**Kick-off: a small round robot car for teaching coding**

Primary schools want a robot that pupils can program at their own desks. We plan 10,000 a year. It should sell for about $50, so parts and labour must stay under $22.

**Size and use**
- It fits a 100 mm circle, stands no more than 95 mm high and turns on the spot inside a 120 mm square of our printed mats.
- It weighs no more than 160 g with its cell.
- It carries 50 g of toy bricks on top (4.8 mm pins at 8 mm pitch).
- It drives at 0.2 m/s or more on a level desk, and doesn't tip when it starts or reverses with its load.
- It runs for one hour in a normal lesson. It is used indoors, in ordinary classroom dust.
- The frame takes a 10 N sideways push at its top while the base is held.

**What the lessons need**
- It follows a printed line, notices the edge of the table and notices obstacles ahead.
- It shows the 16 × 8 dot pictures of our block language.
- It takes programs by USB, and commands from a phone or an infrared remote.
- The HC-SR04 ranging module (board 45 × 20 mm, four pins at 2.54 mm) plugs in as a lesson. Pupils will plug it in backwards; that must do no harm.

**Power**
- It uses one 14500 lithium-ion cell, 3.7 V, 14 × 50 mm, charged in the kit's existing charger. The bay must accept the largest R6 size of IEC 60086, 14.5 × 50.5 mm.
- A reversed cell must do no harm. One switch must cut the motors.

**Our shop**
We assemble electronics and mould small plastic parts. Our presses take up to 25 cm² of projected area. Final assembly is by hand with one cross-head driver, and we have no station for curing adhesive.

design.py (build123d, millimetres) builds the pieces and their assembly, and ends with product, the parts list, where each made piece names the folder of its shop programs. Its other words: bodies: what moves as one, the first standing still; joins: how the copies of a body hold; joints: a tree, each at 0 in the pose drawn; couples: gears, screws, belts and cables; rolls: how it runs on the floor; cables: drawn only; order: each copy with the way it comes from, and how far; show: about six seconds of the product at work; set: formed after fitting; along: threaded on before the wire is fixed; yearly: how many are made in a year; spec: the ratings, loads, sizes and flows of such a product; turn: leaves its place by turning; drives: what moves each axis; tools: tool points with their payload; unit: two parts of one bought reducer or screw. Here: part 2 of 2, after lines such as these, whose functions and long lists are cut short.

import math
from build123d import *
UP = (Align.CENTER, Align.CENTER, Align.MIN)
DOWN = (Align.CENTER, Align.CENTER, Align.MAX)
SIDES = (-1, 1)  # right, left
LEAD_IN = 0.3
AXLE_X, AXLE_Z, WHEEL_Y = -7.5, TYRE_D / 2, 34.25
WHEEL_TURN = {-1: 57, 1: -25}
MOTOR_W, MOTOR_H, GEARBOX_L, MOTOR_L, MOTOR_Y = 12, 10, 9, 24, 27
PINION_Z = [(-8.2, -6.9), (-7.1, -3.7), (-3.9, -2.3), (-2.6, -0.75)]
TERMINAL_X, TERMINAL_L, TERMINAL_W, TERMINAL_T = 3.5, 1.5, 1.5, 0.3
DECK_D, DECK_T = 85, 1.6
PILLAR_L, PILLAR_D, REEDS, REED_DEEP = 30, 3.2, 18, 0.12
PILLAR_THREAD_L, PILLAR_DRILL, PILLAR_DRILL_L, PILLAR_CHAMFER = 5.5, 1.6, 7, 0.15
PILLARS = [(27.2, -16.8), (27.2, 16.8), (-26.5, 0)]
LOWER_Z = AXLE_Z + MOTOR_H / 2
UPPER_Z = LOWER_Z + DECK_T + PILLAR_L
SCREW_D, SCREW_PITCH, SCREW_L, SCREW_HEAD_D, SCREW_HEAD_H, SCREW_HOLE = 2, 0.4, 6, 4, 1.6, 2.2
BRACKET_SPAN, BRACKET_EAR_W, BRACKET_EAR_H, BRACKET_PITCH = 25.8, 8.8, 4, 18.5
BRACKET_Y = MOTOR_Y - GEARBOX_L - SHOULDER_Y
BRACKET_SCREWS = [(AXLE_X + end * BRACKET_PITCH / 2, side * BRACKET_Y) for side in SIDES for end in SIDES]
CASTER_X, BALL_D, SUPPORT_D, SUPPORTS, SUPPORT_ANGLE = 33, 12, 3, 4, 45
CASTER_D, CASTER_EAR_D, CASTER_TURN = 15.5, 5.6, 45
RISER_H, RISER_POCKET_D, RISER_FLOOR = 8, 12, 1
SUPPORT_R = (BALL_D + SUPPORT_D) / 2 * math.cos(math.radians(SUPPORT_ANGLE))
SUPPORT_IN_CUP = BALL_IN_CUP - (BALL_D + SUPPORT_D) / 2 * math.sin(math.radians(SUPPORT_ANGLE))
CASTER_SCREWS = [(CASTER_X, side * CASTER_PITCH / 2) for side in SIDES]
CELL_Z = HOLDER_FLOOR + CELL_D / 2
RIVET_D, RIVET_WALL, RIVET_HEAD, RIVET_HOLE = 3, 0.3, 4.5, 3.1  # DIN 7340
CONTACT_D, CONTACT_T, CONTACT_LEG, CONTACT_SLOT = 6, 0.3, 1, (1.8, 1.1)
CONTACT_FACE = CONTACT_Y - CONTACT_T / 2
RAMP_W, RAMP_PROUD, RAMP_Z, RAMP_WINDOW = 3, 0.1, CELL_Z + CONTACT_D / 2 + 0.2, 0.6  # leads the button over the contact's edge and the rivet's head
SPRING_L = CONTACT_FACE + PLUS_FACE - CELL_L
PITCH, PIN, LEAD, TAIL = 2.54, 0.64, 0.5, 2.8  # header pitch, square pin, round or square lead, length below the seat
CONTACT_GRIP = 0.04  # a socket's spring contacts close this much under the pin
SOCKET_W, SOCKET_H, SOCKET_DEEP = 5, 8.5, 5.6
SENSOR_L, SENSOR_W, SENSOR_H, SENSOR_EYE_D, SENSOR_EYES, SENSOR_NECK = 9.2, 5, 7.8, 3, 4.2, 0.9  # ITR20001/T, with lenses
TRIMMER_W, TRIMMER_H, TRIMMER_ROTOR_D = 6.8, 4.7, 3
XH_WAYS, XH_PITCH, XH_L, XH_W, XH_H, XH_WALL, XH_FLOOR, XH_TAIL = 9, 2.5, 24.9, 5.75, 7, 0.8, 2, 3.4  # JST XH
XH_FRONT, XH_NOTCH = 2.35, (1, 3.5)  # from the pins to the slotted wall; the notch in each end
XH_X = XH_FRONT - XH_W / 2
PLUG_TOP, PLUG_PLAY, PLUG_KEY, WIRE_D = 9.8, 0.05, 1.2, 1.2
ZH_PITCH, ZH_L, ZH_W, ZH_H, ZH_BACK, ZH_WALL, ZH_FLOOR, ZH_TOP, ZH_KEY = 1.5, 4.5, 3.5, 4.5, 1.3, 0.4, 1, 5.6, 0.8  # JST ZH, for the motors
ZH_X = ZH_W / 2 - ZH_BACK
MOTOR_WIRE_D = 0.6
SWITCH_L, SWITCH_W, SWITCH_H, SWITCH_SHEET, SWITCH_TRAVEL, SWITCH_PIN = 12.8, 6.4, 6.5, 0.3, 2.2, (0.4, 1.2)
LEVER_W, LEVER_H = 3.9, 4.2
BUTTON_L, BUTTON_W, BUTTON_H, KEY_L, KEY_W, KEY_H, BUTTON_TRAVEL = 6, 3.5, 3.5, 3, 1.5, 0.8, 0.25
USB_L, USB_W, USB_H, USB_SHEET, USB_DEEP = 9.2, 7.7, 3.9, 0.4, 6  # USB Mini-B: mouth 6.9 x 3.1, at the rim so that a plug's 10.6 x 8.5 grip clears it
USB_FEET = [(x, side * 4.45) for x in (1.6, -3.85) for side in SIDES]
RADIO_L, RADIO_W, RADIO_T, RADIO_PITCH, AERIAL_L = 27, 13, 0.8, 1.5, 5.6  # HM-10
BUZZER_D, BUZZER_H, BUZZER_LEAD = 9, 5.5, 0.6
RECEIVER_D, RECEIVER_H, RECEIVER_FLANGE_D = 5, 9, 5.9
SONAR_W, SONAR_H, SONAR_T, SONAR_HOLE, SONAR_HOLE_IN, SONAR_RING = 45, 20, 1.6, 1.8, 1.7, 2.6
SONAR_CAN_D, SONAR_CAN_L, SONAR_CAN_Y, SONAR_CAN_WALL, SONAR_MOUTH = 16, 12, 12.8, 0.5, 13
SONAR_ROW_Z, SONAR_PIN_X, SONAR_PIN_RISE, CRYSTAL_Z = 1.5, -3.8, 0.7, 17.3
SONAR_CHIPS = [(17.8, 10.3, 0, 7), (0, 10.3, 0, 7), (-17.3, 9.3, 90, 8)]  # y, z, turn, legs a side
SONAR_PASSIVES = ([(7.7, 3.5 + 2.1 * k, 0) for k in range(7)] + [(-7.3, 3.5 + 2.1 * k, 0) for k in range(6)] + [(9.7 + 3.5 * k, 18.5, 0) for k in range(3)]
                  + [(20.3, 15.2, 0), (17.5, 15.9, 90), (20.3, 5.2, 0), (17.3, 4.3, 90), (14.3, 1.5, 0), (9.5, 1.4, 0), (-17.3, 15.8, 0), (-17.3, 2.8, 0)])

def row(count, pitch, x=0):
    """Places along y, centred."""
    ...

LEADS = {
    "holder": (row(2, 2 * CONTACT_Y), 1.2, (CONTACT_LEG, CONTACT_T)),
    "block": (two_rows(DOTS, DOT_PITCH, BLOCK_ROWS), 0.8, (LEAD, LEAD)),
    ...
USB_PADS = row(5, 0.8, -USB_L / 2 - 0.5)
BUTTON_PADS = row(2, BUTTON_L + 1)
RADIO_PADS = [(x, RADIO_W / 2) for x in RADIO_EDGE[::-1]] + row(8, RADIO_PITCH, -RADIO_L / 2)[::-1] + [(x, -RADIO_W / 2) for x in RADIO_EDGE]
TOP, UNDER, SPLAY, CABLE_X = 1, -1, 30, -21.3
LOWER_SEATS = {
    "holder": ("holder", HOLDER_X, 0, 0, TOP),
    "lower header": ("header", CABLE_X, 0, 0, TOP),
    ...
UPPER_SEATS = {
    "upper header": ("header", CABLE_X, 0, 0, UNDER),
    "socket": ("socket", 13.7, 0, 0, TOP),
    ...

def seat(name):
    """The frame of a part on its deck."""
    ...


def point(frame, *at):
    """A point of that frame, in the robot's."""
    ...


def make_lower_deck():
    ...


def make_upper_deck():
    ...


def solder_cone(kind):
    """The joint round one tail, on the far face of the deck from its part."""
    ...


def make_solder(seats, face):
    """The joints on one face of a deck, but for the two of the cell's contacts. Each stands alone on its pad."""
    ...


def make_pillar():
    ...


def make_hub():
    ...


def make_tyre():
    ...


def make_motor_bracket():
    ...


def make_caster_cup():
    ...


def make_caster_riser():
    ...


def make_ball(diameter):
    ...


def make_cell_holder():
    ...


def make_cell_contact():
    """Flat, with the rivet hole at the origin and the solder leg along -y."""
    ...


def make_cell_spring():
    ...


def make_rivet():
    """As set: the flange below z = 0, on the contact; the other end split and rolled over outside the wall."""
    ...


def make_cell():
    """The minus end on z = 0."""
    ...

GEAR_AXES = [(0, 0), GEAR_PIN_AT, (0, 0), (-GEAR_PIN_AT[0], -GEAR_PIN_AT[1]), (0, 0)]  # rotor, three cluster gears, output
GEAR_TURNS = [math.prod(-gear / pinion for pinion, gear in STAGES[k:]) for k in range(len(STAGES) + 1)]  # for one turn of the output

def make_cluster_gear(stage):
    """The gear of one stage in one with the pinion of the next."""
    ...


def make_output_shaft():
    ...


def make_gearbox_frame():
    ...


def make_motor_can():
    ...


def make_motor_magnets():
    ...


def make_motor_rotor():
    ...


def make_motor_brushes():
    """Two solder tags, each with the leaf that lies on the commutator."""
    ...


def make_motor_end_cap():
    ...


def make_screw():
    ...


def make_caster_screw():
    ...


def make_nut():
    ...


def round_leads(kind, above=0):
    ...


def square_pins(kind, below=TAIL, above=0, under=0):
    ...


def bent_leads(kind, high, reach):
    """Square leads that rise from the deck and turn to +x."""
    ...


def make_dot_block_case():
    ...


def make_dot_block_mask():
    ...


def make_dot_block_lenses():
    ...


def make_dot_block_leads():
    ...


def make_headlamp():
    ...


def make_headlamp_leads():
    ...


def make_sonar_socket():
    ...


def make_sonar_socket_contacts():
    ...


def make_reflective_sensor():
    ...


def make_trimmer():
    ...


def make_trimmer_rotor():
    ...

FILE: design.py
def make_cable_header():
    with BuildPart() as header:
        with Locations((XH_X, 0)):
            Box(XH_W, XH_L, XH_H, align=UP)
        with Locations((XH_X, 0, XH_FLOOR)):
            Box(XH_W - 2 * XH_WALL, XH_L - 2 * XH_WALL, XH_H, align=UP, mode=Mode.SUBTRACT)
        with Locations(*[(XH_FRONT, y, XH_H) for x, y in row(2, (XH_WAYS - 1) * XH_PITCH)]):  # slots for the plug's keys
            Box(3 * XH_WALL, PLUG_KEY + 0.2, 4, align=DOWN, mode=Mode.SUBTRACT)
        with Locations((XH_FRONT - XH_WALL - XH_NOTCH[0], 0, XH_H)):
            Box(XH_NOTCH[0], XH_L, XH_NOTCH[1], align=DOWN, mode=Mode.SUBTRACT)
        add(make_cable_header_pins(), mode=Mode.SUBTRACT)
    return header.part


def make_cable_header_pins():
    return square_pins("header", XH_TAIL, XH_H - 0.5)


def make_cable_plug():
    wide, long = XH_W - 2 * XH_WALL - 2 * PLUG_PLAY, XH_L - 2 * XH_WALL - 2 * PLUG_PLAY
    with BuildPart() as plug:
        with Locations((XH_X, 0, XH_FLOOR)):
            Box(wide, long, PLUG_TOP - XH_FLOOR, align=UP)
        chamfer(plug.edges().group_by(Axis.Z)[0], LEAD_IN)
        with Locations((XH_X, 0, PLUG_TOP)):
            Box(wide, XH_L, 0.9, align=DOWN)  # grip
        with Locations(*[(XH_X + wide / 2, y, PLUG_TOP) for x, y in row(2, (XH_WAYS - 1) * XH_PITCH)]):
            Box(2 * XH_WALL, PLUG_KEY, 6, align=DOWN)
        with Locations(*[(x, y, PLUG_TOP) for x, y in LEADS["header"][0]]):
            Box(2.2, 1.8, 2, align=DOWN, mode=Mode.SUBTRACT)  # the wires' crimps lie here
        add(square_pins("header", 0, XH_H, CONTACT_GRIP), mode=Mode.SUBTRACT)
    return plug.part


def make_motor_header():
    with BuildPart() as header:
        with Locations((ZH_X, 0)):
            Box(ZH_W, ZH_L, ZH_H, align=UP)
        with Locations((ZH_X, 0, ZH_FLOOR)):
            Box(ZH_W - 2 * ZH_WALL, ZH_L - 2 * ZH_WALL, ZH_H, align=UP, mode=Mode.SUBTRACT)
        with Locations((-ZH_BACK, 0, ZH_FLOOR)):  # slot for the plug's key
            Box(3 * ZH_WALL, ZH_KEY + 0.2, ZH_H, align=UP, mode=Mode.SUBTRACT)
        add(make_motor_header_pins(), mode=Mode.SUBTRACT)
    return header.part


def make_motor_header_pins():
    return square_pins("motor header", TAIL, ZH_H - 1)


def make_motor_plug():
    wide, long = ZH_W - 2 * ZH_WALL - 2 * PLUG_PLAY, ZH_L - 2 * ZH_WALL - 2 * PLUG_PLAY
    with BuildPart() as plug:
        with Locations((ZH_X, 0, ZH_FLOOR)):
            Box(wide, long, ZH_TOP - ZH_FLOOR, align=UP)
        chamfer(plug.edges().group_by(Axis.Z)[0], LEAD_IN)
        with Locations((ZH_X, 0, ZH_TOP)):
            Box(ZH_W, ZH_L, 0.6, align=DOWN)  # grip
        with Locations((ZH_X - wide / 2, 0, ZH_TOP)):
            Box(2 * ZH_WALL, ZH_KEY, ZH_TOP - 2 * ZH_FLOOR, align=DOWN)
        with Locations(*[(x, y, ZH_TOP) for x, y in LEADS["motor header"][0]]):
            Box(1.2, 1, 1.5, align=DOWN, mode=Mode.SUBTRACT)  # the wires' crimps lie here
        add(square_pins("motor header", 0, ZH_H, CONTACT_GRIP), mode=Mode.SUBTRACT)
    return plug.part


def switch_slot():
    with BuildPart() as slot:
        with Locations((0, 0, SWITCH_H)):
            Box(LEVER_W + 0.1, LEVER_W + SWITCH_TRAVEL, 2, align=DOWN)
    return slot.part


def make_switch_base():
    with BuildPart() as base:
        Box(SWITCH_W - 2 * SWITCH_SHEET, SWITCH_L, SWITCH_H - SWITCH_SHEET, align=UP)
        Box(SWITCH_W, SWITCH_L, 0.8, align=UP)
        add(switch_slot(), mode=Mode.SUBTRACT)
    return base.part


def make_switch_frame():
    with BuildPart() as frame:
        Box(SWITCH_W, SWITCH_L, SWITCH_H, align=UP)
        fillet(frame.edges().group_by(Axis.Z)[-1].filter_by(Axis.Y), SWITCH_SHEET)
        add([make_switch_base(), switch_slot()], mode=Mode.SUBTRACT)
        with BuildSketch(Plane.YZ):  # it clips over the base by these windows
            with Locations(*[(side * 3.6, 2.7) for side in SIDES]):
                Rectangle(3, 1.6)
            with Locations((0, 1.5)):
                SlotOverall(4, 1.4, rotation=90)
        extrude(amount=SWITCH_W, both=True, mode=Mode.SUBTRACT)
    return frame.part


def make_switch_pins():
    return square_pins("switch", XH_TAIL)


def make_switch_lever():
    """At the off end of its travel."""
    with BuildPart() as lever:
        with Locations((0, -SWITCH_TRAVEL / 2, SWITCH_H - 2)):
            Box(LEVER_W, LEVER_W, LEVER_H + 2, align=UP)
        with Locations(*[Location((0, y - SWITCH_TRAVEL / 2, SWITCH_H + LEVER_H), (45, 0, 0)) for x, y in row(4, 0.8)]):
            Box(LEVER_W, 0.45, 0.45, mode=Mode.SUBTRACT)  # ribs for the finger
    return lever.part


def make_button_body():
    with BuildPart() as body:
        Box(BUTTON_W, BUTTON_L, BUTTON_H - 0.2, align=UP)
        with Locations((0, 0, BUTTON_H)):
            Box(KEY_W + 0.1, KEY_L + 0.1, 1 + BUTTON_TRAVEL, align=DOWN, mode=Mode.SUBTRACT)
    return body.part


def make_button_metal():
    with BuildPart() as metal:
        with Locations((0, 0, BUTTON_H)):  # cover
            Box(BUTTON_W, BUTTON_L, 0.2, align=DOWN)
            Box(KEY_W + 0.1, KEY_L + 0.1, 1, mode=Mode.SUBTRACT)
        with Locations(*BUTTON_PADS):
            Box(0.8, 1, 0.3, align=UP)
    return metal.part


def make_button_key():
    with BuildPart() as key:
        with Locations((0, 0, BUTTON_H - 1)):
            Box(KEY_W, KEY_L, KEY_H + 1, align=UP)
        fillet(key.edges().group_by(Axis.Z)[-1], 0.2)
    return key.part


def usb_section(inset):
    with BuildSketch(Plane.YZ) as section:
        half = [(USB_W / 2 - 0.7 - inset, inset), (USB_W / 2 - 0.7 - inset, 1.4 + inset / 2), (USB_W / 2 - inset, 2.1 + inset / 2), (USB_W / 2 - inset, USB_H - inset)]
        Polygon(*half, *[(-y, z) for y, z in half[::-1]], align=None)
    return section.sketch


def make_usb_shell():
    with BuildPart() as shell:
        extrude(usb_section(0), amount=USB_L / 2, both=True)
        extrude(usb_section(USB_SHEET), amount=USB_L / 2, both=True, mode=Mode.SUBTRACT)
        with BuildSketch(Plane.XY.offset(USB_H)):  # slits of the springs that hold the plug
            with Locations(*[(0.6, side * 2.4) for side in SIDES]):
                Rectangle(4, 0.5)
            with Locations((1.4, 0), (-1.8, 0)):
                Rectangle(1.6, 2)
        extrude(amount=-USB_SHEET, mode=Mode.SUBTRACT)
        with BuildSketch(Plane.XZ):  # a slit in each side, where the shell is staked to the insert
            with Locations((-2.2, USB_H - 1.2)):
                SlotOverall(3.6, 0.6)
        extrude(amount=USB_W, both=True, mode=Mode.SUBTRACT)
        with Locations(*[(x, y - math.copysign(0.4, y)) for x, y in USB_FEET]):
            Box(1.6, 2, 0.3, align=UP)
        with Locations(*USB_PADS):
            Box(1, 0.35, 0.25, align=UP)
    return shell.part


def make_usb_insert():
    with BuildPart() as insert:
        extrude(usb_section(USB_SHEET), amount=USB_L / 2, both=True)
        with Locations((USB_L / 2 - USB_DEEP, 0, 0)):
            Box(USB_L, USB_W, USB_H, align=(Align.MIN, Align.CENTER, Align.MIN), mode=Mode.SUBTRACT)
        with Locations((0, 0, USB_H - 1.6)):
            Box(USB_L - 1.5, 5, 1.2)  # tongue
    return insert.part


def make_radio_board():
    with BuildPart() as board:
        Box(RADIO_L, RADIO_W, RADIO_T, align=UP)
        with Locations(*RADIO_PADS):
            Hole(0.4)
    return board.part


def make_radio_chip():
    with BuildPart() as chip:
        with Locations((-3.8, 0.5, RADIO_T)):
            Box(6, 6, 0.9, align=UP)
    return chip.part


def make_radio_metal():
    """Edge pads, crystal, small parts and the meander of the aerial."""
    with BuildPart() as metal:
        with Locations(*RADIO_PADS):
            Cylinder(0.4, RADIO_T, align=UP)
        with BuildSketch(Plane.XY.offset(RADIO_T)):
            with Locations(*[(RADIO_L / 2 - AERIAL_L / 2, y) for x, y in row(6, 2)]):
                Rectangle(4, 0.45)
            with Locations(*[(RADIO_L / 2 - AERIAL_L / 2 + 1.8 * (-1) ** k, y) for k, (x, y) in enumerate(row(5, 2))]):
                Rectangle(0.45, 2.45)
        extrude(amount=0.05)
        with Locations((2.6, -3, RADIO_T)):
            Box(3.2, 2.5, 0.7, align=UP)
        with Locations(*[(x, y, RADIO_T) for x, y in row(5, 1.6, -10) + row(4, 1.6, -8.3) + [(x, y) for x in (1.2, 3, 4.8) for y in (0, 1.6, 3.2)]]):
            Box(1, 0.5, 0.5, align=UP)
    return metal.part


def make_buzzer():
    with BuildPart() as buzzer:
        Cylinder(BUZZER_D / 2, BUZZER_H, align=UP)
        fillet(buzzer.edges().group_by(Axis.Z)[-1], 0.3)
        with Locations((0, 0, BUZZER_H)):
            Hole(0.9, 1.5)
        add(make_buzzer_leads(), mode=Mode.SUBTRACT)
    return buzzer.part


def make_buzzer_leads():
    return round_leads("buzzer", above=BUZZER_H / 3)


def make_remote_receiver():
    with BuildPart() as receiver:
        Cylinder(RECEIVER_D / 2, RECEIVER_H, align=UP)
        fillet(receiver.edges().group_by(Axis.Z)[-1], RECEIVER_D / 2 - 0.05)
        Cylinder(RECEIVER_FLANGE_D / 2, 1, align=UP)
    return receiver.part


def make_programming_header():
    with BuildPart() as header:
        with GridLocations(0, PITCH, 1, 3):
            Box(2 * PITCH - 0.1, PITCH - 0.3, PITCH, align=UP)
        Box(2 * PITCH - 0.8, 3 * PITCH - 0.3, PITCH, align=UP)
        add(square_pins("programmer", 0, PITCH, CONTACT_GRIP), mode=Mode.SUBTRACT)
    return header.part


def make_programming_pins():
    return square_pins("programmer", TAIL, SOCKET_H)


# ---------------------------------------------------------------- sonar

SONAR_BACK = Plane((0, 0, 0), x_dir=(0, -1, 0), z_dir=(-1, 0, 0))


def on_sonar_back(y, z, turn=0):
    return SONAR_BACK.location * Pos(-y, z) * Rot(0, 0, turn)


def make_sonar_board():
    with BuildPart() as board:
        with BuildSketch(SONAR_BACK):
            with Locations((0, SONAR_H / 2)):
                Rectangle(SONAR_W, SONAR_H)
                with GridLocations(SONAR_W - 2 * SONAR_HOLE_IN, SONAR_H - 2 * SONAR_HOLE_IN, 2, 2):
                    Circle(SONAR_HOLE / 2, mode=Mode.SUBTRACT)
        extrude(amount=-SONAR_T)
        add(make_sonar_pins(), mode=Mode.SUBTRACT)
    return board.part


def make_sonar_can():
    """Along z from the board, with the resonator's cone inside."""
    r = SONAR_CAN_D / 2
    with BuildPart() as can:
        Cylinder(r, SONAR_CAN_L, align=UP)
        fillet(can.edges().filter_by(GeomType.CIRCLE), 0.6)
        with BuildSketch(Plane.XZ):
            Polygon((0, 5.5), (3.4, 7.5), (3.5, 7.3), (1, 5), (4.5, 5), (4.5, 2.5), (r - SONAR_CAN_WALL, 2.5), (r - SONAR_CAN_WALL, SONAR_CAN_L - SONAR_CAN_WALL),
                    (SONAR_MOUTH / 2, SONAR_CAN_L - SONAR_CAN_WALL), (SONAR_MOUTH / 2, SONAR_CAN_L), (0, SONAR_CAN_L), align=None)
        revolve(axis=Axis.Z, mode=Mode.SUBTRACT)
    return can.part


def make_sonar_mesh():
    with BuildPart() as mesh:
        with BuildSketch(Plane.XY.offset(SONAR_CAN_L - SONAR_CAN_WALL)):
            Circle(SONAR_CAN_D / 2 - SONAR_CAN_WALL)
            with Locations(*[(x, y) for _, x in row(13, 1) for _, y in row(13, 1) if math.hypot(x, y) < SONAR_MOUTH / 2 - 0.3]):
                Rectangle(0.5, 0.5, mode=Mode.SUBTRACT)
        extrude(amount=-0.2)
    return mesh.part


def make_sonar_chips():
    """The chips, the resistors and capacitors, and the bar of the header."""
    with BuildPart() as chips:
        for y, z, turn, legs in SONAR_CHIPS:
            with Locations(on_sonar_back(y, z, turn)):
                Box(legs * PITCH / 2 - 0.2, 3.9, 1.6, align=UP)
        with Locations(*[on_sonar_back(*place) for place in SONAR_PASSIVES]):
            Box(1, 0.8, 0.5, align=UP)
        with Locations(on_sonar_back(0, SONAR_ROW_Z)):
            Box(4 * PITCH, PITCH, PITCH, align=UP)
        add(make_sonar_pins(), mode=Mode.SUBTRACT)
    return chips.part


def make_sonar_solder():
    """Legs of the chips, ends of the small parts, the joints of cans, crystal and header, and the rings round the corner holes."""
    with BuildPart() as solder:
        for y, z, turn, legs in SONAR_CHIPS:
            with Locations(on_sonar_back(y, z, turn)):
                with GridLocations(PITCH / 2, 4.3, legs, 2):
                    Box(0.45, 0.4, 1, align=UP)
                with GridLocations(PITCH / 2, 5.3, legs, 2):
                    Box(0.45, 1, 0.3, align=UP)
        with Locations(*[on_sonar_back(*place) for place in SONAR_PASSIVES]):
            with GridLocations(1.7, 0, 2, 1):
                Box(0.7, 0.9, 0.5, align=UP)
        with Locations(*[on_sonar_back(side * SONAR_CAN_Y, SONAR_H / 2 + end * 5) for side in SIDES for end in SIDES]):
            Cone(1, 0.4, 1.2, align=UP)
        with Locations(*[on_sonar_back(side * 2.4, CRYSTAL_Z) for side in SIDES]):
            Cone(0.7, 0.25, 1, align=UP)
        with Locations(*[Pos(SONAR_T, y, SONAR_ROW_Z) * Rot(0, 90, 0) for _, y in row(4, PITCH)]):
            Cone(0.9, 0.5, 0.8, align=UP)
            Box(PIN, PIN, 0.8, align=UP, mode=Mode.SUBTRACT)
        with BuildSketch(SONAR_BACK, SONAR_BACK.offset(-SONAR_T - 0.05)):
            with Locations((0, SONAR_H / 2)):
                with GridLocations(SONAR_W - 2 * SONAR_HOLE_IN, SONAR_H - 2 * SONAR_HOLE_IN, 2, 2):
                    Circle(SONAR_RING / 2)
                    Circle(SONAR_HOLE / 2, mode=Mode.SUBTRACT)
        extrude(amount=0.05)
    return solder.part


def make_sonar_crystal():
    with BuildPart() as crystal:
        with BuildSketch(Plane.YZ.offset(SONAR_T)):
            with Locations((0, CRYSTAL_Z)):
                SlotOverall(10, 3.7)
        extrude(amount=3.5)
        fillet(crystal.faces().sort_by(Axis.X)[-1].edges(), 0.5)
        with BuildSketch(Plane.YZ.offset(SONAR_T)):
            with Locations((0, CRYSTAL_Z)):
                SlotOverall(11, 4.6)
        extrude(amount=0.6)
    return crystal.part


def make_sonar_pins():
    with BuildPart() as pin:
        with BuildLine(Plane.XZ):
            FilletPolyline((SONAR_T + 1, SONAR_ROW_Z), (SONAR_PIN_X, SONAR_ROW_Z), (SONAR_PIN_X, SONAR_ROW_Z - SONAR_PIN_RISE - SOCKET_DEEP), radius=0.7)
        with BuildSketch(Plane.YZ.offset(SONAR_T + 1)):
            with Locations((0, SONAR_ROW_Z)):
                Rectangle(PIN, PIN)
        sweep()
    with BuildPart() as pins:
        with Locations(*row(4, PITCH)):
            add(pin.part)
    return pins.part


# ---------------------------------------------------------------- frames of the moving and the stacked parts

def motor_frame(side):
    return Pos(AXLE_X, side * MOTOR_Y, AXLE_Z) * Rot(0, 0, 90 + 90 * side) * Rot(90, 0, 0)


def shaft_turn(side):
    return -side * (90 - WHEEL_TURN[side])


def gear_frame(side, k):
    """k counts from the rotor to the output shaft."""
    return motor_frame(side) * Pos(*GEAR_AXES[k]) * Rot(0, 0, GEAR_TURNS[k] * shaft_turn(side))


def wheel_frame(side):
    return gear_frame(side, 4) * Pos(0, 0, WHEEL_Y - MOTOR_Y)


def bracket_frame(side):
    return Pos(AXLE_X, side * BRACKET_Y, LOWER_Z) * Rot(0, 0, 90 + 90 * side) * Rot(180, 0, 0)


def holder_end(side):
    """On the inner face of a contact, z outward along the cell's axis, y up, the leg down to the deck."""
    return seat("holder") * Pos(0, side * CONTACT_FACE, CELL_Z) * Rot(0, 0, 90 + 90 * side) * Rot(90, 0, 0)


RISER_FRAME = Pos(CASTER_X, 0, LOWER_Z) * Rot(180, 0, 0) * Rot(0, 0, CASTER_TURN)
CUP_FRAME = RISER_FRAME * Pos(0, 0, RISER_H)
CELL_FRAME = holder_end(1) * Pos(0, 0, -SPRING_L) * Rot(180, 0, 0)
SONAR_FRAME = seat("socket") * Pos(PITCH / 2 - SONAR_PIN_X, 0, SOCKET_H + SONAR_PIN_RISE - SONAR_ROW_Z)
SONAR_CANS = [SONAR_FRAME * Pos(SONAR_T, side * SONAR_CAN_Y, SONAR_H / 2) * Rot(0, 90, 0) for side in SIDES]
FLOOR_SENSORS = [seat(f"{kind} sensor {side}") for kind in ("line", "edge") for side in SIDES]
OBSTACLE_SENSORS = [seat(f"obstacle sensor {side}") for side in SIDES]
TRIMMERS = [seat(f"{kind} trimmer") for kind in ("line", "edge")]
SIDE_TRIMMER_FRAME = seat("obstacle trimmer") * Pos((PITCH + TRIMMER_H) / 2, 0, TRIMMER_W / 2) * Rot(0, -90, 0)  # its slot looks forward, out from between the decks
MOTOR_HEADERS = [seat(f"motor header {side}") for side in SIDES]
HEADERS = [seat("lower header"), seat("upper header")]
BLOCKS = [seat(f"block {side}") for side in SIDES]
LAMPS = [seat(f"lamp {side}") for side in SIDES]
MOTORS = [motor_frame(side) for side in SIDES]


def copies(piece, frames):
    return [frame * piece for frame in frames]


if __name__ == "__main__":
    screw = make_screw()
    assembly = Compound(children=[
        Pos(0, 0, LOWER_Z) * make_lower_deck(),  # Lower deck-1
        Pos(0, 0, UPPER_Z) * make_upper_deck(),  # Upper deck-1
        *copies(make_pillar(), [Pos(x, y, LOWER_Z + DECK_T) for x, y in PILLARS]),  # Pillar
        *copies(screw, [Pos(x, y, LOWER_Z) * Rot(180, 0, 0) for x, y in PILLARS]),  # Screw
        *copies(screw, [Pos(x, y, UPPER_Z + DECK_T) for x, y in PILLARS]),  # Screw
        *copies(screw, [Pos(x, y, LOWER_Z + DECK_T) for x, y in BRACKET_SCREWS]),  # Screw
        *copies(make_nut(), [Pos(x, y, LOWER_Z - BRACKET_EAR_H) * Rot(0, 0, 30) for x, y in BRACKET_SCREWS]),  # Nut
        *copies(make_motor_bracket(), map(bracket_frame, SIDES)),  # Motor bracket
        *copies(make_gearbox_frame(), MOTORS),  # Gearbox frame
        *copies(make_motor_can(), MOTORS),  # Motor can
        *copies(make_motor_magnets(), MOTORS),  # Motor magnets
        *copies(make_motor_end_cap(), MOTORS),  # Motor end cap
        *copies(make_motor_brushes(), MOTORS),  # Motor brushes
        *copies(make_motor_rotor(), [gear_frame(side, 0) for side in SIDES]),  # Motor rotor
        *copies(make_cluster_gear(0), [gear_frame(side, 1) for side in SIDES]),  # First gear
        *copies(make_cluster_gear(1), [gear_frame(side, 2) for side in SIDES]),  # Second gear
        *copies(make_cluster_gear(2), [gear_frame(side, 3) for side in SIDES]),  # Third gear
        *copies(make_output_shaft(), [gear_frame(side, 4) for side in SIDES]),  # Output shaft
        *copies(make_hub(), map(wheel_frame, SIDES)),  # Hub
        *copies(make_tyre(), map(wheel_frame, SIDES)),  # Tyre
        RISER_FRAME * make_caster_riser(),  # Caster riser-1
        CUP_FRAME * make_caster_cup(),  # Caster cup-1
        Pos(CASTER_X, 0, BALL_D / 2) * make_ball(BALL_D),  # Caster ball-1
        *copies(make_ball(SUPPORT_D), [CUP_FRAME * Rot(0, 0, k * 360 / SUPPORTS) * Pos(SUPPORT_R, 0, SUPPORT_IN_CUP) for k in range(SUPPORTS)]),  # Support ball
        *copies(make_caster_screw(), [Pos(x, y, LOWER_Z + DECK_T) for x, y in CASTER_SCREWS]),  # Caster screw
        seat("holder") * make_cell_holder(),  # Cell holder-1
        *copies(make_cell_contact(), map(holder_end, SIDES)),  # Cell contact
        *copies(make_rivet(), map(holder_end, SIDES)),  # Rivet
        holder_end(1) * Pos(0, 0, -SPRING_L) * make_cell_spring(),  # Cell spring-1
        CELL_FRAME * make_cell(),  # Cell-1
        seat("switch") * make_switch_base(),  # Switch base-1
        seat("switch") * make_switch_frame(),  # Switch frame-1
        seat("switch") * make_switch_pins(),  # Switch pins-1
        seat("switch") * make_switch_lever(),  # Switch lever-1
        seat("button") * make_button_body(),  # Button body-1
        seat("button") * make_button_metal(),  # Button metal-1
        seat("button") * make_button_key(),  # Button key-1
        seat("usb") * make_usb_shell(),  # USB shell-1
        seat("usb") * make_usb_insert(),  # USB insert-1
        seat("radio") * make_radio_board(),  # Radio board-1
        seat("radio") * make_radio_chip(),  # Radio chip-1
        seat("radio") * make_radio_metal(),  # Radio metal-1
        seat("buzzer") * make_buzzer(),  # Buzzer-1
        seat("buzzer") * make_buzzer_leads(),  # Buzzer leads-1
        seat("receiver") * make_remote_receiver(),  # Remote receiver-1
        seat("receiver") * square_pins("receiver"),  # Receiver leads-1
        seat("programmer") * make_programming_header(),  # Programming header-1
        seat("programmer") * make_programming_pins(),  # Programming pins-1
        *copies(make_reflective_sensor(), FLOOR_SENSORS),  # Floor sensor
        *copies(square_pins("sensor"), FLOOR_SENSORS),  # Floor sensor leads
        *copies(make_reflective_sensor(), [frame * Pos(SENSOR_NECK, 0, SENSOR_W / 2) * Rot(0, 90, 0) for frame in OBSTACLE_SENSORS]),  # Obstacle sensor
        *copies(bent_leads("sensor", SENSOR_W / 2, SENSOR_NECK), OBSTACLE_SENSORS),  # Obstacle sensor leads
        *copies(make_trimmer(), TRIMMERS),  # Trimmer
        *copies(make_trimmer_rotor(), TRIMMERS),  # Trimmer rotor
        *copies(round_leads("trimmer"), TRIMMERS),  # Trimmer leads
        SIDE_TRIMMER_FRAME * make_trimmer(),  # Side trimmer-1
        SIDE_TRIMMER_FRAME * make_trimmer_rotor(),  # Side trimmer rotor-1
        seat("obstacle trimmer") * round_leads("trimmer"),  # Side trimmer leads-1
        *copies(make_motor_header(), MOTOR_HEADERS),  # Motor header
        *copies(make_motor_header_pins(), MOTOR_HEADERS),  # Motor header pins
        *copies(make_motor_plug(), MOTOR_HEADERS),  # Motor plug
        *copies(make_cable_header(), HEADERS),  # Cable header
        *copies(make_cable_header_pins(), HEADERS),  # Cable header pins
        *copies(make_cable_plug(), HEADERS),  # Cable plug
        *copies(make_dot_block_case(), BLOCKS),  # Dot block case
        *copies(make_dot_block_mask(), BLOCKS),  # Dot block mask
        *copies(make_dot_block_lenses(), BLOCKS),  # Dot block lenses
        *copies(make_dot_block_leads(), BLOCKS),  # Dot block leads
        *copies(make_headlamp(), LAMPS),  # Headlamp
        *copies(make_headlamp_leads(), LAMPS),  # Headlamp leads
        seat("socket") * make_sonar_socket(),  # Sonar socket-1
        seat("socket") * make_sonar_socket_contacts(),  # Sonar socket contacts-1
        SONAR_FRAME * make_sonar_board(),  # Sonar board-1
        SONAR_FRAME * make_sonar_chips(),  # Sonar chips-1
        SONAR_FRAME * make_sonar_solder(),  # Sonar solder-1
        SONAR_FRAME * make_sonar_crystal(),  # Sonar crystal-1
        SONAR_FRAME * make_sonar_pins(),  # Sonar pins-1
        *copies(make_sonar_can(), SONAR_CANS),  # Sonar can
        *copies(make_sonar_mesh(), SONAR_CANS),  # Sonar mesh
        *copies(solder_cone("holder"), [seat("holder") * Pos(place) for place in LEADS["holder"][0]]),  # Contact solder
        make_solder(LOWER_SEATS, TOP),  # Lower top solder-1
        make_solder(LOWER_SEATS, UNDER),  # Lower bottom solder-1
        make_solder(UPPER_SEATS, TOP),  # Upper top solder-1
        make_solder(UPPER_SEATS, UNDER),  # Upper bottom solder-1
    ])


# ---------------------------------------------------------------- the product

def made(folder, material, finish, **more):
    return {"folder": folder, "material": material, "finish": finish, **more}


def unit(name, *parts):
    """The parts of one bought unit, each as piece, material, finish, grams."""
    return {piece: {"bought": name, "material": material, "finish": finish, "grams": grams} for piece, material, finish, grams in parts}


def named(pieces, *numbers):
    """The copies of those pieces with those numbers."""
    return [f"{piece}-{n}" for n in numbers or (1,) for piece in ([pieces] if isinstance(pieces, str) else pieces)]


def way(frame, *along):
    """A direction of that frame, in the robot's."""
    return tuple(round(b - a, 6) for a, b in zip(point(frame, 0, 0, 0), point(frame, *along)))


def put(what, along, travel):
    return {"put": what, "from": along, "travel": travel}


GEARMOTOR = unit("N20 micro metal gear motor with spur gearbox 51.45:1, 6 V 250 rpm, 0.36 A at stall",
                 ("Gearbox frame", "brass", "brass", 2.3), ("Motor can", "steel", "zinc steel", 2.4), ("Motor magnets", "ferrite", "dark grey paint", 0.9),
                 ("Motor end cap", "PA6", "black plastic", 0.2), ("Motor brushes", "phosphor bronze", "tin", 0.05),
                 ("Motor rotor", "copper", "copper", 2.8),
                 ("First gear", "steel", "steel", 0.2), ("Second gear", "steel", "steel", 0.15), ("Third gear", "steel", "steel", 0.2), ("Output shaft", "steel", "steel", 0.8))
CELL = unit("lithium-ion cell 14500, 3.7 V 600 mAh", ("Cell", "steel can in a PVC sleeve", "#1552c4 plastic", 19))
SWITCH = unit("slide switch SS12D10, SPDT, 3 A", ("Switch base", "PA6", "black plastic", 0.6), ("Switch frame", "steel", "nickel", 0.4),
              ("Switch pins", "brass", "tin", 0.04), ("Switch lever", "acetal (POM)", "black plastic", 0.15))
BUTTON = unit("tactile switch 3.5 x 6 x 4.3, surface mount, 1 N", ("Button body", "PA6", "#e6e4da plastic", 0.08), ("Button metal", "phosphor bronze", "tin", 0.03),
              ("Button key", "PA6", "white plastic", 0.01))
USB = unit("USB Mini-B socket, surface mount, 5 V 1 A", ("USB shell", "brass", "nickel", 0.55), ("USB insert", "PBT-GF30", "black plastic", 0.1))
RADIO = unit("Bluetooth 4.0 module HM-10, 3.3 V 9 mA", ("Radio board", "FR4", "#16346e plastic", 0.55), ("Radio chip", "epoxy", "black plastic", 0.1), ("Radio metal", "copper", "gold", 0.2))
BUZZER = unit("magnetic buzzer 9 x 5.5, 5 V 42 ohm", ("Buzzer", "PBT-GF30", "black plastic", 0.7), ("Buzzer leads", "copper", "tin", 0.01))
RECEIVER = unit("infrared remote receiver 38 kHz, 5 mm dome, 5 V", ("Remote receiver", "epoxy", "black plastic", 0.25), ("Receiver leads", "copper", "tin", 0.014))
PROGRAMMER = unit("six-pin ISP programming header, 2.54 pitch, 3 A", ("Programming header", "PBT-GF30", "black plastic", 0.12), ("Programming pins", "brass", "tin", 0.23))
FLOOR_SENSOR = unit("reflective infrared sensor ITR20001/T with lenses, 9.2 x 5 x 7.8, leads in line", ("Floor sensor", "PC", "black plastic", 0.42), ("Floor sensor leads", "copper", "tin", 0.02))
OBSTACLE_SENSOR = unit("reflective infrared sensor ITR20001/T with lenses, 9.2 x 5 x 7.8, leads formed at 90 degrees", ("Obstacle sensor", "PC", "black plastic", 0.42), ("Obstacle sensor leads", "copper", "tin", 0.04))
TRIMMER = unit("cermet trimmer 3362P, 10 kilohm", ("Trimmer", "PBT-GF30", "#1a56b8 plastic", 0.38), ("Trimmer rotor", "PA6", "light grey plastic", 0.02), ("Trimmer leads", "copper", "tin", 0.014))
SIDE_TRIMMER = unit("cermet trimmer 3362X, side adjust, 10 kilohm", ("Side trimmer", "PBT-GF30", "#1a56b8 plastic", 0.38), ("Side trimmer rotor", "PA6", "light grey plastic", 0.02),
                    ("Side trimmer leads", "copper", "tin", 0.014))
MOTOR_HEADER = unit("JST ZH header B2B-ZR, 2 ways, 1 A", ("Motor header", "PA6", "#efeee6 plastic", 0.05), ("Motor header pins", "brass", "tin", 0.025))
MOTOR_PLUG = unit("JST ZH plug ZHR-2 with crimp contacts, 1 A", ("Motor plug", "PA6", "#efeee6 plastic", 0.07))
SOLDER = unit("lead-free solder SAC305", ("Contact solder", "tin", "tin", 0.012), ("Lower top solder", "tin", "tin", 0.19), ("Lower bottom solder", "tin", "tin", 0.21),
              ("Upper top solder", "tin", "tin", 0.16), ("Upper bottom solder", "tin", "tin", 0.31))
HEADER = unit("JST XH header B9B-XH-A, 9 ways, 3 A", ("Cable header", "PA6", "#efeee6 plastic", 0.6), ("Cable header pins", "brass", "tin", 0.3))
PLUG = unit("JST XH plug XHP-9 with crimp contacts, 3 A", ("Cable plug", "PA6", "#efeee6 plastic", 1))
BLOCK = unit("LED dot matrix display module 788BS, 8 x 8 red, 20 mm", ("Dot block case", "PC", "#f0efe6 plastic", 0.3), ("Dot block mask", "PC", "black plastic", 0.08),
             ("Dot block lenses", "epoxy", "#d6d2d4 plastic", 2.6), ("Dot block leads", "copper", "tin", 0.1))
LAMP = unit("RGB LED lamp 10 mm, addressable, 5 V 60 mA", ("Headlamp", "epoxy", "clear", 1.1), ("Headlamp leads", "copper", "tin", 0.1))
SOCKET = unit("female header connector, 2 x 4 ways, 2.54 pitch, 3 A", ("Sonar socket", "PBT-GF30", "black plastic", 0.5), ("Sonar socket contacts", "phosphor bronze", "tin", 0.1))
SONAR = unit("ultrasonic ranging module HC-SR04, 5 V 15 mA", ("Sonar board", "FR4", "#1b3a78 plastic", 2.8), ("Sonar chips", "epoxy", "black plastic", 0.55), ("Sonar solder", "tin", "tin", 0.25),
             ("Sonar crystal", "steel", "nickel", 0.55), ("Sonar pins", "brass", "tin", 0.15), ("Sonar can", "aluminium", "aluminium", 2), ("Sonar mesh", "steel", "black paint", 0.1))
SONAR_COPIES = named(SONAR) + named(["Sonar can", "Sonar mesh"], 2)

WHEELS = {"right": (1, -1), "left": (2, 1)}  # the number of its copies, its side
TRAIN = ["Motor rotor", "First gear", "Second gear", "Third gear", "Output shaft"]
ABOVE, BELOW = (0, 0, 1), (0, 0, -1)
CELL_TILT = 25  # as it is put in
MOTOR_RPM, MOTOR_STALL = 155, 0.029  # at the output shaft on 3.7 V; N m


def deck_wire(y):
    """One core of the flat cable: a loop ahead of the headers gives the slack to plug it with the upper deck off."""
    low, high = LOWER_Z + DECK_T + PLUG_TOP, UPPER_Z - PLUG_TOP
    middle, bend, bulb = (low + high) / 2, 4.2, 4.6
    path = [(0, low - 2, ABOVE), (0, low, ABOVE), (bend, low + bend, (1, 0, 0)), (3 * bend + 1, middle - bulb, (1, 0, 0)), (3 * bend + 1 + bulb, middle, ABOVE),
            (3 * bend + 1, middle + bulb, (-1, 0, 0)), (bend, high - bend, (-1, 0, 0)), (0, high, ABOVE), (0, high + 2, ABOVE)]
    return {"d": WIRE_D, "finish": "#e9e6ee plastic", "through": [["chassis", (CABLE_X + x, y, z), along] for x, z, along in path]}


def motor_wire(side, end):
    """From the plug to a solder tag of the motor, in a loop between the end caps: the outer way to the rear tag, the inner one to the front tag."""
    x, y, top = point(seat(f"motor header {side}"), 0, side * end * ZH_PITCH / 2, ZH_TOP)
    tag_x, tag_y, tag_z = AXLE_X + end * TERMINAL_X, side * (MOTOR_Y - MOTOR_L - TERMINAL_L / 2), AXLE_Z - TERMINAL_W / 2
    bend, lane, low = 2.5, side * (2.5 if end < 0 else 1.3), AXLE_Z - 4.3
    run = [(x + bend, lane, low), (tag_x - bend, lane, low)] if end > 0 else [((x + tag_x) / 2, lane, low)]
    path = [((x, y, top + 1.5), BELOW), ((x, y, low + bend), BELOW), *[(at, (1, 0, 0)) for at in run], ((tag_x, tag_y, low + bend), ABOVE), ((tag_x, tag_y, tag_z), ABOVE)]
    return {"d": MOTOR_WIRE_D, "finish": "black rubber", "through": [["chassis", at, along] for at, along in path]}


product = {
    "name": "Round two-deck coding robot",
    "yearly": 10000,

    "pieces": {
        "Lower deck": made("lower_deck", "FR4", "white plastic"),
        "Upper deck": made("upper_deck", "FR4", "white plastic"),
        "Pillar": made("pillar", "brass C360", "brass", threads=[{"male": False, "d": SCREW_D, "pitch": SCREW_PITCH, "from": (0, 0, a), "to": (0, 0, b)}
                                                                 for a, b in ((0, PILLAR_THREAD_L), (PILLAR_L, PILLAR_L - PILLAR_THREAD_L))]),
        "Hub": made("hub", "ABS", "white plastic"),
        "Tyre": made("tyre", "rubber NR", "black rubber"),
        "Motor bracket": made("motor_bracket", "ABS", "white plastic"),
        "Caster cup": made("caster_cup", "acetal (POM)", "white plastic"),
        "Caster riser": made("caster_riser", "acetal (POM)", "black plastic"),
        "Cell holder": made("cell_holder", "PP", "black plastic"),
        "Cell contact": made("cell_contact", "brass C260", "nickel"),
        "Cell spring": made("cell_spring", "spring steel", "nickel"),
        "Screw": {"bought": "ISO7045 M2x6"},
        "Nut": {"bought": "ISO4032 M2"},
        "Caster screw": {"bought": "TAPPING 2x15"},
        "Caster ball": {"bought": "BALL 12"},
        "Support ball": {"bought": "BALL 3"},
        "Rivet": {"bought": "tubular rivet 3 x 0.3 x 3, DIN 7340, brass", "material": "brass", "finish": "brass", "grams": 0.09, "set": True},
        **GEARMOTOR, **CELL, **SWITCH, **BUTTON, **USB, **RADIO, **BUZZER, **RECEIVER, **PROGRAMMER, **FLOOR_SENSOR, **OBSTACLE_SENSOR,
        **TRIMMER, **SIDE_TRIMMER, **HEADER, **PLUG, **MOTOR_HEADER, **MOTOR_PLUG, **SOLDER, **BLOCK, **LAMP, **SOCKET, **SONAR,
    },
    "bodies": {
        "chassis": ["Lower deck-1"],
        **{f"{hand} wheel": named(["Output shaft", "Hub", "Tyre"], n) for hand, (n, side) in WHEELS.items()},
        **{f"{hand} {piece.lower()}": named(piece, n) for hand, (n, side) in WHEELS.items() for piece in TRAIN[:-1]},
        "caster ball": ["Caster ball-1"],
        "switch lever": ["Switch lever-1"],
        "button key": ["Button key-1"],
    },
    "joins": [
        *[[copy, "Lower deck-1", "solder"] for copy in named(["Switch pins", "Button metal", "USB shell", "Radio metal", "Buzzer leads", "Receiver leads", "Programming pins", "Cable header pins"])
          + named(["Lower top solder", "Lower bottom solder"]) + named("Floor sensor leads", 1, 2, 3, 4) + named(["Trimmer leads", "Cell contact", "Contact solder", "Motor header pins"], 1, 2)],
        *[[copy, "Upper deck-1", "solder"] for copy in ["Sonar socket contacts-1", "Side trimmer leads-1", "Cable header pins-2"]
          + named(["Upper top solder", "Upper bottom solder"]) + named(["Dot block leads", "Headlamp leads", "Obstacle sensor leads"], 1, 2)],
        *[[f"Hub-{n}", f"Output shaft-{n}", "press"] for n in (1, 2)],  # on its crush ribs; the flat carries the torque
        *[[f"Tyre-{n}", f"Hub-{n}", "press"] for n in (1, 2)],  # stretched over the rim's ridge by hand
        *[[f"Nut-{n}", f"Motor bracket-{(n + 1) // 2}", "press"] for n in (1, 2, 3, 4)],  # on the pocket's crush ribs
        *[[f"Rivet-{n}", "Cell holder-1", "stake"] for n in (1, 2)],
        *[[f"{kind} plug-{n}", f"{kind} header pins-{n}", "press"] for kind in ("Cable", "Motor") for n in (1, 2)],  # spring contacts that unplug by hand
        *[[f"Dot block lenses-{n}", copy, "glue"] for n in (1, 2) for copy in named(["Dot block case", "Dot block mask", "Dot block leads"], n)],  # potted by its maker
        ["Buzzer leads-1", "Buzzer-1", "glue"],  # potted by its maker
        ["Programming pins-1", "Programming header-1", "press"],  # by its maker
        ["Cell spring-1", "Cell contact-2", "solder"],
        ["Cell-1", "Cell holder-1", "snap"],
        ["Sonar pins-1", "Sonar socket-1", "press"],  # spring contacts that unplug by hand
    ],
    "joints": [
        *[{"name": f"{hand} wheel", "type": "hinge", "on": "chassis", "moves": f"{hand} wheel", "at": (AXLE_X, side * WHEEL_Y, AXLE_Z), "axis": (0, 1, 0)} for hand, (n, side) in WHEELS.items()],
        *[{"name": f"{hand} {piece.lower()}", "type": "hinge", "on": "chassis", "moves": f"{hand} {piece.lower()}", "at": point(gear_frame(side, k), 0, 0, PINION_Z[k][0]), "axis": (0, 1, 0)}
          for hand, (n, side) in WHEELS.items() for k, piece in enumerate(TRAIN[:-1])],
        {"name": "caster", "type": "ball", "on": "chassis", "moves": "caster ball", "at": (CASTER_X, 0, BALL_D / 2), "axis": (0, 1, 0), "range": [-180, 180]},  # endless every way; its four small balls roll too
        {"name": "power switch", "type": "slide", "on": "chassis", "moves": "switch lever", "at": point(seat("switch"), 0, 0, SWITCH_H), "axis": way(seat("switch"), 0, 1, 0), "range": [0, SWITCH_TRAVEL]},
        {"name": "function button", "type": "slide", "on": "chassis", "moves": "button key", "at": point(seat("button"), 0, 0, BUTTON_H), "axis": BELOW, "range": [0, BUTTON_TRAVEL]},
    ],
    "couples": [{"follows": f"{hand} {piece.lower()}", "drive": f"{hand} {[*TRAIN[:-1], 'wheel'][k + 1].lower()}", "ratio": GEAR_TURNS[k] / GEAR_TURNS[k + 1], "between": named(TRAIN[k:k + 2], n), "unit": True}
                for hand, (n, side) in WHEELS.items() for k, piece in list(enumerate(TRAIN[:-1]))[::-1]],
    # The controller ramps each bridge, 0.2 s from rest to full drive and 0.4 s for a full reversal: 1.4 m/s2, half of what lifts the caster with the payload on
    # It caps reversing at 0.1 m/s, so that the robot stops within the lead of its rear edge sensors
    "drives": [{"joint": f"{hand} wheel", "by": named(["Motor can", "Motor rotor"], n), "rated": MOTOR_STALL / 4, "peak": MOTOR_STALL, "speed": 6 * MOTOR_RPM, "brake": False}
               for hand, (n, side) in WHEELS.items()],
    "rolls": {"along": (1, 0, 0), "wheels": [["right wheel", "Tyre-1"], ["left wheel", "Tyre-2"], ["caster.turn", "Caster ball-1"]]},
    "tools": [{"on": "Upper deck-1", "at": (0, 0, UPPER_Z + DECK_T), "payload_kg": 0.05}],
    # Supply rails
    #   VBAT 3.7 V, 0.45 A running, 1.5 A at most: the cell, through 1.5 A resettable fuse, reverse-polarity transistor and the slide switch, which is the stop: it cuts the drives.
    #     The protection chip is fed from behind that transistor and switches the minus side. The cell is charged outside the robot, in the kit's charger.
    #   +5V, 0.2 A running, 0.6 A with every lamp white: MT3608 step-up converter from VBAT, or USB. Controller, sensors, lamps, display; the sonar through a 50 mA resettable fuse.
    #   VBUS 5 V: the USB socket, through a 0.5 A resettable fuse and a diode to +5V, for programming with the switch off. It reaches neither the motors nor the cell.
    #   +3V3, 20 mA: AP2112K from +5V, for the radio.
    # Drives and inputs
    #   Right and left motor (0.22 A each at stall): bridges A and B of the TB6612 (1.2 A each) on VBAT, two leads and a keyed ZH plug each. No brakes or encoders; the bridge shorts the motor.
    #   Line and edge sensors: an LM393 and a trimmer for each pair, to the ATmega328P by tracks. Remote receiver, radio, button and buzzer by tracks.
    #   Sonar, obstacle sensors, TM1640 with the dot blocks, headlamps: by the flat cable (GND, +5V, trigger, echo, data, clock, lamps, two obstacle signals; 3 A a way).
    "cables": [*[deck_wire(y) for x, y in LEADS["header"][0]], *[motor_wire(side, end) for side in SIDES for end in SIDES]],
    "order": [
        put(["Lower deck-1"], ABOVE, 10),
        *[put(named(parts), ABOVE, 15) for parts in (USB, RADIO, BUTTON)],
        *[put(named(FLOOR_SENSOR, n), BELOW, 12) for n in (1, 2, 3, 4)],
        *[put(named(parts, n), BELOW, 12) for parts in (TRIMMER, MOTOR_HEADER) for n in (1, 2)],
        put(["Lower top solder-1"], ABOVE, 15),  # the joints of one face are soldered in one go
        *[put(named(parts), ABOVE, 15) for parts in (SWITCH, BUZZER, RECEIVER, PROGRAMMER, HEADER)],
        {"group": "minus contact", "steps": [{"put": ["Cell contact-2"]}, put(["Cell spring-1"], (0, -1, 0), 8)]},  # soldered before it meets the plastic
        {"group": "holder", "steps": [
            {"put": ["Cell holder-1"]},
            {"put": ["Cell contact-1"], "path": [(0, RIVET_WALL + RAMP_PROUD + CONTACT_T + 0.1, 0), (0, 0, 20)]},  # down past the ramp, then under it
            put(["@minus contact"], ABOVE, 20),
            *[put(named("Rivet", n), (0, -side, 0), 8) for n, side in WHEELS.values()]]},
        put(["Lower bottom solder-1"], BELOW, 15),
        put(["@holder"], ABOVE, 20),
        put(named("Contact solder", 1, 2), BELOW, 15),
        *[step for hand, (n, side) in WHEELS.items() for step in (
            {"group": f"{hand} wheel", "steps": [{"put": named("Hub", n)}, put(named("Tyre", n), (0, side, 0), 10)]},
            {"group": f"{hand} drive", "steps": [{"put": named(GEARMOTOR, n)}, put([f"@{hand} wheel"], (0, side, 0), 12)]},
            put([f"@{hand} drive"], BELOW, 30),
            {"group": f"{hand} bracket", "steps": [{"put": named("Motor bracket", n)}, put(named("Nut", 2 * n - 1, 2 * n), BELOW, 10)]},
            put([f"@{hand} bracket"], BELOW, 15),
            put(named("Screw", 2 * n + 5, 2 * n + 6), ABOVE, 15))],
        put(named(MOTOR_PLUG, 1, 2), BELOW, 12),
        {"group": "caster", "steps": [
            {"put": ["Caster cup-1"]},
            put(["Caster ball-1"], ABOVE, 15),
            put(named("Support ball", 1, 2, 3, 4), ABOVE, 8),
            put(["Caster riser-1"], ABOVE, 8)]},
        put(["@caster"], BELOW, 15),
        put(named("Caster screw", 1, 2), ABOVE, 20),
        put(named("Pillar", 1, 2, 3), ABOVE, 20),
        put(named("Screw", 1, 2, 3), BELOW, 15),
        put(["Cable plug-1"], ABOVE, 12),
        {"put": named(CELL), "turn": {"at": point(CELL_FRAME, 0, 0, 0), "axis": (-1, 0, 0), "angle": CELL_TILT},
         "path": [(0, -5 * math.cos(math.radians(CELL_TILT)), 5 * math.sin(math.radians(CELL_TILT))), (0, 0, 20)]},  # the minus end onto the spring first, then the plus end down the ramp
        {"group": "upper deck", "steps": [
            {"put": ["Upper deck-1"]},
            *[put(named(parts, n), BELOW, 12) for parts, n in ((OBSTACLE_SENSOR, 1), (OBSTACLE_SENSOR, 2), (SIDE_TRIMMER, 1), (HEADER, 2))],
            put(["Upper top solder-1"], ABOVE, 15),  # before the headlamps cover the sensors' joints
            *[put(named(parts, n), ABOVE, 15) for parts in (BLOCK, LAMP) for n in (1, 2)],
            put(named(SOCKET), ABOVE, 12),
            put(["Upper bottom solder-1"], BELOW, 15),
            put(named(PLUG, 2), BELOW, 12)]},
        put(["@upper deck"], ABOVE, 20),
        put(named("Screw", 4, 5, 6), ABOVE, 20),
        put(SONAR_COPIES, ABOVE, 15),
    ],
    "show": [
        {"move": {"power switch": SWITCH_TRAVEL}, "seconds": 0.6},
        {"move": {"function button": BUTTON_TRAVEL}, "light": True, "seconds": 0.3},
        {"move": {"function button": 0}, "seconds": 0.3},
        {"move": {"roll": 200}, "seconds": 2},
        {"move": {"roll": 100}, "seconds": 1.2},
        {"move": {"roll": 260}, "seconds": 1.6},
    ],
    "spec": {"size": [DECK_D, DECK_D, 82.4], "grams": 140, "volts": 3.7, "run_hours": 1},
}
